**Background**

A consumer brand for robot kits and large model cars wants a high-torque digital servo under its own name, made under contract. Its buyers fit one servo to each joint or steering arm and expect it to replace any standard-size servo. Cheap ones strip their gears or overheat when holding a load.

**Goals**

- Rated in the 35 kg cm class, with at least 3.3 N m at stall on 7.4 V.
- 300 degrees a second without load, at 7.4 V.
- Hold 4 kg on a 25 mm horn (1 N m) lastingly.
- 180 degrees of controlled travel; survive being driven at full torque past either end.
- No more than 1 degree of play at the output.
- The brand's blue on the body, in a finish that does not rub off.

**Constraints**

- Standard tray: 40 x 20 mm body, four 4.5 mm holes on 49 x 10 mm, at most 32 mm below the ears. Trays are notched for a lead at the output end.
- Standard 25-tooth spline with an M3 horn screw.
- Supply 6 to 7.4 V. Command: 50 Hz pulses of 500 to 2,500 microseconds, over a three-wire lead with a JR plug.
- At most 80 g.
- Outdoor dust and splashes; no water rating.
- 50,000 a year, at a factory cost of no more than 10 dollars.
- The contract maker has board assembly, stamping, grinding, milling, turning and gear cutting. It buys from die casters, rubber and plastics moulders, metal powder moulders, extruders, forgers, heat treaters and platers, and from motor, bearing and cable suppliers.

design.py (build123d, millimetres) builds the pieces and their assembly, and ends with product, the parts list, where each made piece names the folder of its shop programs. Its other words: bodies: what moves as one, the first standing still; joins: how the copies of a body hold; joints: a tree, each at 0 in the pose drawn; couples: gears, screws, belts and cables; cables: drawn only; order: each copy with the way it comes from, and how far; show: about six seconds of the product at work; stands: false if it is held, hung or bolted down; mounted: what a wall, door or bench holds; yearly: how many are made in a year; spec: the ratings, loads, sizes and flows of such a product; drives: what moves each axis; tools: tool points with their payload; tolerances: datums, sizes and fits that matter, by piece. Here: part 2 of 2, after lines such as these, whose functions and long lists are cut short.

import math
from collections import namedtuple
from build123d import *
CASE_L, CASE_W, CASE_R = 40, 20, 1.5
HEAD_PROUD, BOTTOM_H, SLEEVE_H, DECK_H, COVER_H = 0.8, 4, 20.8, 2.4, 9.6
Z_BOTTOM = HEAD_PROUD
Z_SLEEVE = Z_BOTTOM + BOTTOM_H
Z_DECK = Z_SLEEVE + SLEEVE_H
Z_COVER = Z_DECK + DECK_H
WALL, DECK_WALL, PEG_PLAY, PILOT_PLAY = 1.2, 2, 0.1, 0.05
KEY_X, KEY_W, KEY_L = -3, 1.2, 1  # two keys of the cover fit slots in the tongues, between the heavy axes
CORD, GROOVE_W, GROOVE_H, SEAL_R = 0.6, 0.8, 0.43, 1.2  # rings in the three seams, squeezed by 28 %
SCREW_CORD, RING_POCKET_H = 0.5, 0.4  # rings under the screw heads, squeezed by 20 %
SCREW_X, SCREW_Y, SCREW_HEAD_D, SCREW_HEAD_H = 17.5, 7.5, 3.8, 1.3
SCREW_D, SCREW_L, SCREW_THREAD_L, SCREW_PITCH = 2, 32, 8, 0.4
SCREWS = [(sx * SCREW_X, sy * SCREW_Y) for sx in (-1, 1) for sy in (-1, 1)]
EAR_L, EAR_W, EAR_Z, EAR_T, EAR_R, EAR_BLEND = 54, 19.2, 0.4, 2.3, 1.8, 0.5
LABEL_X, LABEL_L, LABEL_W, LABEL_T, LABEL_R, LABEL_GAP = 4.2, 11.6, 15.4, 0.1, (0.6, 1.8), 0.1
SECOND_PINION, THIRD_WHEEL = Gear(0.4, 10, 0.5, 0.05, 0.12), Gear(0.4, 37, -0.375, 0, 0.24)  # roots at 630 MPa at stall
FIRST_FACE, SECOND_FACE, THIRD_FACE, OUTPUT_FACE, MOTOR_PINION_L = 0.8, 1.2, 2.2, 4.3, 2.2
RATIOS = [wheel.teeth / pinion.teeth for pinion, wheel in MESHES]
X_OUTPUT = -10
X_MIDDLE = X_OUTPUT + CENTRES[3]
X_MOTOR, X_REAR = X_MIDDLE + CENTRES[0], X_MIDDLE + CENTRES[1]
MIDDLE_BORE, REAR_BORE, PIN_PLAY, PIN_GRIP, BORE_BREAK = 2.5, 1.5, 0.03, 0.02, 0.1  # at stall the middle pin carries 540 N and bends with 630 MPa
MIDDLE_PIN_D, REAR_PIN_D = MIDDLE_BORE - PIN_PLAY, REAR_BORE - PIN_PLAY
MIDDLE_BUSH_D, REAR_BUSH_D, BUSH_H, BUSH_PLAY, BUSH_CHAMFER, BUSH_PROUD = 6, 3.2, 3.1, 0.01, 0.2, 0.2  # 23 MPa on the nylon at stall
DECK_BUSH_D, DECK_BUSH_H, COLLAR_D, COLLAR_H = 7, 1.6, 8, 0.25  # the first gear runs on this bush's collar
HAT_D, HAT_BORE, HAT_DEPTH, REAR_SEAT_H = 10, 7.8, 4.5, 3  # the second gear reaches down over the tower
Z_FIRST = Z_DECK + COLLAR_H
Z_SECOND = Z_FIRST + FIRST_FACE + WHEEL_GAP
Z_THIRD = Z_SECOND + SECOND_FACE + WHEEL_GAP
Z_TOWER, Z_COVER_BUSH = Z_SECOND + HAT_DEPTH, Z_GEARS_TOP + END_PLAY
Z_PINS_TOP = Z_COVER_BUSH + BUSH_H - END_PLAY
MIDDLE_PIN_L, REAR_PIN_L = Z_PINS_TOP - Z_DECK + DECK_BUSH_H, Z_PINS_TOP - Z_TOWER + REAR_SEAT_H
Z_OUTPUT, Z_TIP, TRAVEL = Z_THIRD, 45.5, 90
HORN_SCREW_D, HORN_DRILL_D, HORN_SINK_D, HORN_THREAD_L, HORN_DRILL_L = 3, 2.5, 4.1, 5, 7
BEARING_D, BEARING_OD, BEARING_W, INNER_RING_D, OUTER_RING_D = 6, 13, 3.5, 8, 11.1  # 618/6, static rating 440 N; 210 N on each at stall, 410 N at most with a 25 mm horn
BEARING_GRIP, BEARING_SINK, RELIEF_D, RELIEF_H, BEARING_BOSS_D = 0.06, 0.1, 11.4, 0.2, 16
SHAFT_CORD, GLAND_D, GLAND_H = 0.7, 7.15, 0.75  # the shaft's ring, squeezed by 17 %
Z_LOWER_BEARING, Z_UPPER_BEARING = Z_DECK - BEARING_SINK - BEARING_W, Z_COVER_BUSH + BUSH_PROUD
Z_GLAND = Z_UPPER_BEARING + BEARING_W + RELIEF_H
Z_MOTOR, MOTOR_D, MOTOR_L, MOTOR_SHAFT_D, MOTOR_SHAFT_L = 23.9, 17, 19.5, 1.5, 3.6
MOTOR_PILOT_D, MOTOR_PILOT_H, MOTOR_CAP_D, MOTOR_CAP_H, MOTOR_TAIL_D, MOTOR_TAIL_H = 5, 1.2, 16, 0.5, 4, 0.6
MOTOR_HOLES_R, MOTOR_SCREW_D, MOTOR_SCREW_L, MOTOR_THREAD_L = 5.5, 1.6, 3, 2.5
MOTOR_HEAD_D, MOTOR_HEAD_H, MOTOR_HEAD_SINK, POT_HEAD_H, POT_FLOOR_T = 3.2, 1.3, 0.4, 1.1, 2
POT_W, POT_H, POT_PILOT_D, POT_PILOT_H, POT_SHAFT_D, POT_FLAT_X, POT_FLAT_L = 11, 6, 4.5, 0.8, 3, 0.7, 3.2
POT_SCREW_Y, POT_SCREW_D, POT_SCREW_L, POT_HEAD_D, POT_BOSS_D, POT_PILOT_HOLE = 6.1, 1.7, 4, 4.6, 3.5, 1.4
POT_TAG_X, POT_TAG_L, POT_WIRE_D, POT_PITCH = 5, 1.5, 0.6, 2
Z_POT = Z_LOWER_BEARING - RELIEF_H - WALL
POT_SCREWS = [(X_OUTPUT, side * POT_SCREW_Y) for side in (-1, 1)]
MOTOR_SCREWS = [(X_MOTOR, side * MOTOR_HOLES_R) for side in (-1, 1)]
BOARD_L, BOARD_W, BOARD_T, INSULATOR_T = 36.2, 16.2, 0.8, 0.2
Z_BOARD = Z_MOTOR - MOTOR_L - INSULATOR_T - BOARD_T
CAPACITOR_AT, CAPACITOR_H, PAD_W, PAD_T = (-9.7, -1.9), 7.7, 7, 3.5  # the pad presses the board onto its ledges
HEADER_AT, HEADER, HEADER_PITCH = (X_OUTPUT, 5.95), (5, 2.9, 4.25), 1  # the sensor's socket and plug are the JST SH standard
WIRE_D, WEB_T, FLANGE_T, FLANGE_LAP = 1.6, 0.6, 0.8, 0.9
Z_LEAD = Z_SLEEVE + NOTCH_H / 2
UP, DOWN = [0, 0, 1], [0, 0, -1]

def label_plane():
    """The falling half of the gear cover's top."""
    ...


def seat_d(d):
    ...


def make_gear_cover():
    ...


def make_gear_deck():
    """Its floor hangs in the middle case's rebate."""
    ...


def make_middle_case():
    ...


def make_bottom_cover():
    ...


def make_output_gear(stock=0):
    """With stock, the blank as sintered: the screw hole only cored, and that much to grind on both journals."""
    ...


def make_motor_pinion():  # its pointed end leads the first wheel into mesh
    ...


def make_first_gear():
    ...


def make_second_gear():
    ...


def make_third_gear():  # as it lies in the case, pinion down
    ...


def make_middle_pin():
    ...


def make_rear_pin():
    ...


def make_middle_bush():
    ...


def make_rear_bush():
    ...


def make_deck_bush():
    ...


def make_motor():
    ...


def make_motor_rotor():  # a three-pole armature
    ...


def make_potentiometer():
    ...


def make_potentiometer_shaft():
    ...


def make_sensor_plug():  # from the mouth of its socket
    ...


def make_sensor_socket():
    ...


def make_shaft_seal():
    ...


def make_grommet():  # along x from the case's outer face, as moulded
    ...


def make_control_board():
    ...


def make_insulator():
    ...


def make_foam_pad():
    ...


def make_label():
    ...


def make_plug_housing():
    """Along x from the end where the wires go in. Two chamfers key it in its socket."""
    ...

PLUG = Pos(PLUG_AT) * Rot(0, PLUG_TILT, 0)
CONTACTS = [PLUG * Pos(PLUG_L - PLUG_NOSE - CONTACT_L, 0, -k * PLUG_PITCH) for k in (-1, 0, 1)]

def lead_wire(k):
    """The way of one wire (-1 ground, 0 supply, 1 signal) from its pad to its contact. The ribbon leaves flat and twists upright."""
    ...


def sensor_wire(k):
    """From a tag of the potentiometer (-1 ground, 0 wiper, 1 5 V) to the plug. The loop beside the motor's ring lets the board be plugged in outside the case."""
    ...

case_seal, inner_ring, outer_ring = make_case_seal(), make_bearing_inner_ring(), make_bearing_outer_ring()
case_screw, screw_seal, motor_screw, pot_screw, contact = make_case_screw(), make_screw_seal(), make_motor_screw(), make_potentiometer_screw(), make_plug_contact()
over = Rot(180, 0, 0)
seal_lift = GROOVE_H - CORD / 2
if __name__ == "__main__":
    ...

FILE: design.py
    assembly = Compound(children=[
        Pos(0, 0, Z_DECK) * make_gear_deck(),  # Gear deck-1
        Pos(0, 0, Z_COVER) * make_gear_cover(),  # Gear cover-1
        Pos(0, 0, Z_SLEEVE) * make_middle_case(),  # Middle case-1
        Pos(0, 0, Z_BOTTOM) * make_bottom_cover(),  # Bottom cover-1
        Pos(0, 0, Z_COVER) * label_plane().location * Pos(LABEL_X, 0, -LABEL_T) * make_label(),  # Label-1
        Pos(X_OUTPUT, 0, Z_OUTPUT) * make_output_gear(),  # Output gear-1
        Pos(X_OUTPUT, 0, Z_GLAND + GLAND_H / 2) * make_shaft_seal(),  # Shaft seal-1
        *[Pos(X_OUTPUT, 0, z) * inner_ring for z in (Z_LOWER_BEARING, Z_UPPER_BEARING)],  # Bearing inner ring
        *[Pos(X_OUTPUT, 0, z) * outer_ring for z in (Z_LOWER_BEARING, Z_UPPER_BEARING)],  # Bearing outer ring
        Pos(X_MIDDLE, 0, Z_THIRD) * make_third_gear(),  # Third gear-1
        Pos(X_REAR, 0, Z_SECOND) * Rot(0, 0, 180 / SECOND_PINION.teeth) * make_second_gear(),  # Second gear-1
        Pos(X_MIDDLE, 0, Z_FIRST) * make_first_gear(),  # First gear-1
        Pos(X_MOTOR, 0, Z_MOTOR + MOTOR_SHAFT_L - MOTOR_PINION_L) * make_motor_pinion(),  # Motor pinion-1
        Pos(X_MIDDLE, 0, Z_PINS_TOP - MIDDLE_PIN_L) * make_middle_pin(),  # Middle pin-1
        Pos(X_REAR, 0, Z_PINS_TOP - REAR_PIN_L) * make_rear_pin(),  # Rear pin-1
        Pos(X_MIDDLE, 0, Z_DECK - DECK_BUSH_H) * make_deck_bush(),  # Deck bush-1
        Pos(X_MIDDLE, 0, Z_COVER_BUSH) * make_middle_bush(),  # Middle bush-1
        Pos(X_REAR, 0, Z_COVER_BUSH) * make_rear_bush(),  # Rear bush-1
        Pos(X_MOTOR, 0, Z_MOTOR) * make_motor(),  # Motor-1
        Pos(X_MOTOR, 0, Z_MOTOR) * make_motor_rotor(),  # Motor rotor-1
        *[Pos(x, y, Z_DECK - MOTOR_HEAD_SINK) * motor_screw for x, y in MOTOR_SCREWS],  # Motor screw
        Pos(X_OUTPUT, 0, Z_POT) * make_potentiometer(),  # Potentiometer-1
        Pos(X_OUTPUT, 0, Z_POT) * make_potentiometer_shaft(),  # Potentiometer shaft-1
        *[Pos(x, y, Z_POT - POT_H) * over * pot_screw for x, y in POT_SCREWS],  # Potentiometer screw
        Pos(0, 0, Z_BOARD) * make_control_board(),  # Control board-1
        Pos(*HEADER_AT, Z_BOARD + BOARD_T) * make_sensor_socket(),  # Sensor socket-1
        Pos(*HEADER_AT, Z_BOARD + BOARD_T + HEADER[2]) * make_sensor_plug(),  # Sensor plug-1
        Pos(X_MOTOR, 0, Z_BOARD + BOARD_T) * make_insulator(),  # Insulator-1
        Pos(X_OUTPUT, 0, Z_POT - POT_H - PAD_T) * make_foam_pad(),  # Foam pad-1
        Pos(-CASE_L / 2, 0, Z_LEAD) * make_grommet(),  # Grommet-1
        *[Pos(0, 0, z) * case_seal for z in (Z_SLEEVE - seal_lift, Z_DECK + seal_lift, Z_COVER - seal_lift)],  # Case seal
        *[Pos(x, y, SCREW_HEAD_H) * over * case_screw for x, y in SCREWS],  # Case screw
        *[Pos(x, y, SCREW_HEAD_H + RING_POCKET_H / 2) * screw_seal for x, y in SCREWS],  # Screw seal
        PLUG * make_plug_housing(),  # Plug housing-1
        *[place * contact for place in CONTACTS],  # Plug contact
    ])

NYLON, GEAR_STEEL, BRASS, BLACK = "PA6-GF30", "case-hardening steel 16MnCr5", "brass C360", "#17191e plastic"
MOTOR = "brushed iron-core DC motor 17 x 20, three face holes, suppressed by a ring varistor, 7.4 V, 13000 rpm, stall 19 mN m at 3.5 A"
SENSOR = "servo potentiometer 11 mm, 5k linear, 220 deg track, no end stops, locating peg, D shaft"
BEARING = "ball bearing 618/6, open, 6 x 13 x 3.5"
PLUG_NAME = "JR servo plug, 3 sockets at 2.54 mm, gold plated"


def copies(name, count):
    return [f"{name}-{k + 1}" for k in range(count)]


def thread(d, pitch, start, end, male=True):
    return {"male": male, "d": d, "pitch": pitch, "from": start, "to": end}


def register(seam_z):
    """Datums of the deck or the cover: its seam, a long face of the register, and the side of a key."""
    return [[0, CASE_W / 2 - WALL + GROOVE_W + 0.1, seam_z], [0, CASE_W / 2 - WALL, seam_z + 0.5], [KEY_X + KEY_W / 2, CASE_W / 2 - WALL - KEY_L / 2, seam_z + 0.5]]


def seat_at(x, d, z, band):
    """A moulded seat. Its pin is corrected after the first shots, so that size and centre hold whatever the shrinkage."""
    return {"at": [x, d / 2, z], "size": [-band, band], "position": 0.12}


def gauged(d, z):
    """A gear's bore is too small to grind: it is reamed before the shallow case, and plug-gauged after the quench, so that none binds on its pin."""
    return {"features": [{"at": [d / 2, 0, z], "size": [-0.025, 0.045]}]}


def hinge(name, body, x):
    return {"name": name, "type": "hinge", "on": "case", "moves": body, "at": [x, 0, Z_OUTPUT], "axis": UP}


product = {
    "name": "High-torque digital servo, standard size, 35 kg cm",
    "yearly": 50000,
    "pieces": {
        "Gear cover": {"folder": "gear_cover", "material": NYLON, "finish": BLACK},
        "Gear deck": {"folder": "gear_deck", "material": NYLON, "finish": BLACK},
        "Middle case": {"folder": "middle_case", "material": "aluminium 6063-T6", "finish": "#0a96e0 anodised aluminium"},
        "Bottom cover": {"folder": "bottom_cover", "material": NYLON, "finish": BLACK},
        "Label": {"folder": "label", "material": "PET", "finish": "#3c4352 plastic"},
        "Output gear": {"folder": "output_gear", "material": GEAR_STEEL, "finish": "steel"},
        "Third gear": {"folder": "third_gear", "material": GEAR_STEEL, "finish": "steel"},
        "Second gear": {"folder": "second_gear", "material": GEAR_STEEL, "finish": "steel"},
        "First gear": {"folder": "first_gear", "material": GEAR_STEEL, "finish": "steel"},
        "Motor pinion": {"folder": "motor_pinion", "material": BRASS, "finish": "brass"},
        "Middle pin": {"folder": "middle_pin", "material": "bearing steel 100Cr6", "finish": "steel"},
        "Rear pin": {"folder": "rear_pin", "material": "bearing steel 100Cr6", "finish": "steel"},
        "Deck bush": {"folder": "deck_bush", "material": BRASS, "finish": "brass"},
        "Middle bush": {"folder": "middle_bush", "material": BRASS, "finish": "brass"},
        "Rear bush": {"folder": "rear_bush", "material": BRASS, "finish": "brass"},
        "Control board": {"folder": "control_board", "material": "FR4", "finish": "green plastic"},
        "Insulator": {"folder": "insulator", "material": "PET", "finish": "clear"},
        "Foam pad": {"folder": "foam_pad", "material": "foam", "finish": "dark grey foam"},
        "Grommet": {"folder": "grommet", "material": "rubber NBR", "finish": "black rubber"},
        "Bearing inner ring": {"bought": BEARING, "material": "bearing steel 100Cr6", "finish": "steel", "grams": 0.55},
        "Bearing outer ring": {"bought": BEARING, "material": "bearing steel 100Cr6", "finish": "steel", "grams": 1.35},
        "Motor": {"bought": MOTOR, "material": "steel", "finish": "zinc steel", "grams": 13,
                  "threads": [thread(MOTOR_SCREW_D, 0.35, [0, y, 0], [0, y, -MOTOR_THREAD_L], male=False) for _, y in MOTOR_SCREWS]},
        "Motor rotor": {"bought": MOTOR, "material": "steel", "finish": "steel", "grams": 6},
        "Motor screw": {"bought": f"ISO7045 M{MOTOR_SCREW_D}x{MOTOR_SCREW_L}"},
        "Potentiometer": {"bought": SENSOR, "material": "PBT-GF30", "finish": "black plastic", "grams": 1.1},
        "Potentiometer shaft": {"bought": SENSOR, "material": "brass", "finish": "brass", "grams": 0.45},
        "Potentiometer screw": {"bought": "thread-forming screw 1.7 x 4, washer head", "material": "steel", "finish": "zinc steel", "grams": 0.15,
                                "threads": [thread(POT_SCREW_D, -0.6, [0, 0, 0], [0, 0, -POT_SCREW_L])]},
        "Sensor socket": {"bought": "board connector JST BM03B-SRSS-TB, 3 pins at 1 mm, top entry", "material": "PA6", "finish": "#e8e0c8 plastic", "grams": 0.08},
        "Sensor plug": {"bought": "plug JST SHR-03V-S, crimped to three 40 mm wires of 30 AWG", "material": "PBT-GF30", "finish": "white plastic", "grams": 0.06},
        "Case screw": {"bought": "thread-forming pan head screw M2 x 32", "material": "steel", "finish": "blackened steel", "grams": 0.85,
                       "threads": [thread(SCREW_D, -SCREW_PITCH, [0, 0, SCREW_THREAD_L - SCREW_L], [0, 0, -SCREW_L])]},
        "Case seal": {"bought": f"O-ring 34 x {CORD}, NBR", "material": "rubber NBR", "finish": "black rubber", "grams": 0.04},
        "Screw seal": {"bought": f"ORING {SCREW_D}x{SCREW_CORD}"},
        "Shaft seal": {"bought": f"ORING {BEARING_D}x{SHAFT_CORD}"},
        "Plug housing": {"bought": PLUG_NAME, "material": "PA6", "finish": "#0c0e12 plastic", "grams": 0.2},
        "Plug contact": {"bought": PLUG_NAME, "material": "phosphor bronze", "finish": "brass", "grams": 0.07},
    },
    "bodies": {
        "case": ["Gear deck-1"],
        "output": ["Output gear-1", *copies("Bearing inner ring", 2), "Potentiometer shaft-1"],
        "third gear": ["Third gear-1"],
        "second gear": ["Second gear-1"],
        "first gear": ["First gear-1"],
        "rotor": ["Motor rotor-1", "Motor pinion-1"],
    },
    "joins": [
        ["Motor pinion-1", "Motor rotor-1", "press"],
        ["Middle pin-1", "Deck bush-1", "press"],
        *[[copy, "Gear deck-1", "press"] for copy in ("Deck bush-1", "Rear pin-1", "Bearing outer ring-1")],
        *[[copy, "Gear cover-1", "press"] for copy in ("Middle bush-1", "Rear bush-1", "Bearing outer ring-2")],
        ["Control board-1", "Motor-1", "solder"],  # the motor's two tags
        ["Sensor socket-1", "Control board-1", "solder"],
        ["Sensor plug-1", "Sensor socket-1", "press"],  # a friction lock
        ["Foam pad-1", "Potentiometer-1", "glue"],  # self-adhesive
        ["Label-1", "Gear cover-1", "glue"],  # self-adhesive
    ],
    "joints": [
        {**hinge("output", "output", X_OUTPUT), "range": [-TRAVEL, TRAVEL]},  # the controller's range; the tabs meet their lugs at STOP_ANGLE
        hinge("third gear", "third gear", X_MIDDLE),
        hinge("second gear", "second gear", X_REAR),
        hinge("first gear", "first gear", X_MIDDLE),
        hinge("rotor", "rotor", X_MOTOR),
    ],
    "couples": [
        {"follows": "third gear", "drive": "output", "ratio": -RATIOS[3], "between": ["Third gear-1", "Output gear-1"]},
        {"follows": "second gear", "drive": "third gear", "ratio": -RATIOS[2], "between": ["Second gear-1", "Third gear-1"]},
        {"follows": "first gear", "drive": "second gear", "ratio": -RATIOS[1], "between": ["First gear-1", "Second gear-1"]},
        {"follows": "rotor", "drive": "first gear", "ratio": -RATIOS[0], "between": ["Motor pinion-1", "First gear-1"]},
    ],
    # Teeth and pins run in a molybdenum disulphide grease, friction 0.1 at most, which leaves the train 0.75 of the motor's work.
    # 19 mN m x 244 x 0.75 = 3.5 N m at stall, less the seal's drag; 13000 rpm / 244, less the drag of grease and seal = 300 degrees a second, or 0.2 s for 60
    "drives": [{"joint": "output", "by": ["Motor-1", "Motor rotor-1"], "rated": 1, "peak": 3.3, "speed": 300, "brake": False}],
    # 4 kg is the pull at the end of a 25 mm horn; the horn is the user's, so the point is the spline's tip
    "tools": [{"on": "Output gear-1", "at": [X_OUTPUT, 0, Z_TIP], "payload_kg": 4}],
    # Supply: 6 to 7.4 V from the receiver, 3.5 A at stall, on the red wire and back on the brown one (22 AWG), to J1.
    # Logic: 5 V, 10 mA, from the regulator U2, for the controller U1 and the potentiometer.
    # Command: a pulse of 500 to 2500 microseconds on the orange wire, to J1 and U1.
    # Motor: driven by the bridge Q1 to Q4; its two tags are soldered through the board. A shunt and the amplifier U3 report its current.
    # Potentiometer: ground, wiper and 5 V by three thin wires and a keyed plug to J2; the wiper goes to U1.
    # There is no brake and no stop button: the bridge shorts the motor, and cutting the supply frees it.
    "cables": [
        *[{"d": WIRE_D, "finish": finish, "through": lead_wire(k)} for k, finish in ((-1, "#4a2a2c plastic"), (0, "#cf1f2c plastic"), (1, "#f0a228 plastic"))],
        *[{"d": POT_WIRE_D, "finish": finish, "through": sensor_wire(k)} for k, finish in ((-1, "black plastic"), (0, "white plastic"), (1, "red plastic"))],
    ],
    "order": [
        {"put": ["Gear deck-1"]},
        {"put": ["Bearing inner ring-1", "Bearing outer ring-1"], "from": UP, "travel": 10},  # pressed by its outer ring, the cup on an anvil
        {"group": "middle pin", "steps": [{"put": ["Deck bush-1"]}, {"put": ["Middle pin-1"], "from": UP, "travel": 5}]},
        {"put": ["@middle pin"], "from": UP, "travel": 10},
        {"put": ["Rear pin-1"], "from": UP, "travel": 6},
        {"put": ["Potentiometer-1", "Potentiometer shaft-1"], "from": DOWN, "travel": 20},  # its wires are soldered on, and its shaft is at mid-track
        {"put": copies("Potentiometer screw", 2), "from": DOWN, "travel": 10},
        {"put": ["Foam pad-1"], "from": DOWN, "travel": 10},
        {"group": "motor", "steps": [{"put": ["Motor-1", "Motor rotor-1"]}, {"put": ["Motor pinion-1"], "from": UP, "travel": 10}]},
        {"put": ["@motor"], "from": DOWN, "travel": 25},
        {"put": copies("Motor screw", 2), "from": UP, "travel": 15},  # with threadlocker
        {"put": ["Case seal-2"], "from": DOWN, "travel": 25},
        {"put": ["Middle case-1"], "from": DOWN, "travel": 25},
        {"put": ["Insulator-1"], "from": DOWN, "travel": 5},
        {"group": "board", "steps": [{"put": ["Control board-1"]}, {"put": ["Sensor socket-1"], "from": UP, "travel": 10}, {"put": ["Sensor plug-1"], "from": UP, "travel": 8}]},
        {"put": ["@board"], "from": DOWN, "travel": 15},
        {"put": ["Grommet-1"], "from": DOWN, "travel": 8},  # already on the lead, which is soldered to the board by now
        *[{"put": [f"{gear} gear-1"], "from": UP, "travel": 18} for gear in ("First", "Second", "Output", "Third")],  # each greased
        {"put": ["Case seal-3"], "from": UP, "travel": 20},
        {"group": "cover", "steps": [
            {"put": ["Gear cover-1"]},
            {"put": ["Middle bush-1", "Rear bush-1", "Shaft seal-1"], "from": DOWN, "travel": 15},
            {"put": ["Bearing inner ring-2", "Bearing outer ring-2"], "from": DOWN, "travel": 15}]},  # pressed by its outer ring
        {"put": ["@cover"], "from": UP, "travel": 20},
        {"group": "bottom", "steps": [
            {"put": ["Bottom cover-1"]},
            {"put": ["Case seal-1"], "from": UP, "travel": 6},
            {"put": copies("Screw seal", 4), "from": DOWN, "travel": 4}]},
        {"put": ["@bottom"], "from": DOWN, "travel": 8},
        {"put": copies("Case screw", 4), "from": DOWN, "travel": 35},  # tightened to 0.08 N m
        {"put": ["Label-1"], "from": UP, "travel": 8},
        {"put": ["Plug housing-1", *copies("Plug contact", 3)], "from": [0, -1, 0], "travel": 15},
    ],
    "show": [
        {"move": {"output": TRAVEL}, "seconds": 1.2},
        {"move": {"output": -TRAVEL}, "seconds": 2},
        {"move": {"output": 45}, "seconds": 1.4},
        {"move": {"output": -30}, "seconds": 0.9},
        {"move": {"output": 0}, "seconds": 0.6},
    ],
    "tolerances": {
        "Gear deck": {"datums": register(DECK_H), "features": [
            seat_at(X_OUTPUT, BEARING_OD - BEARING_GRIP, -2, 0.055), seat_at(X_MIDDLE, seat_d(DECK_BUSH_D), -1, 0.045),
            seat_at(X_MOTOR, MOTOR_PILOT_D + PILOT_PLAY, -1, 0.04), seat_at(X_REAR, seat_d(REAR_PIN_D), Z_TOWER - Z_DECK - 1, 0.035)]},
        "Gear cover": {"datums": register(0), "features": [
            seat_at(x, d, Z_UPPER_BEARING - Z_COVER + 1.5, band)
            for x, d, band in ((X_OUTPUT, BEARING_OD - BEARING_GRIP, 0.055), (X_MIDDLE, seat_d(MIDDLE_BUSH_D), 0.04), (X_REAR, seat_d(REAR_BUSH_D), 0.035))]},
        "First gear": gauged(MIDDLE_BORE, FIRST_FACE),
        "Second gear": gauged(REAR_BORE, HAT_DEPTH + 1),
        "Third gear": gauged(MIDDLE_BORE, THIRD_FACE),
    },
    "stands": False,
    "mounted": ["Gear cover-1"],
    "spec": {
        "grams": 70,
        "size": [EAR_L, None, Z_TIP],
        "mates": [["Output gear-1", f"M{HORN_SCREW_D}"]],
        "volts": 7.4,
        "watts": 8,  # at the rated torque; 26 at stall, until the controller cuts back
        "loads": [{"joint": "output", "newton_metres": 3.3}],
    },
}
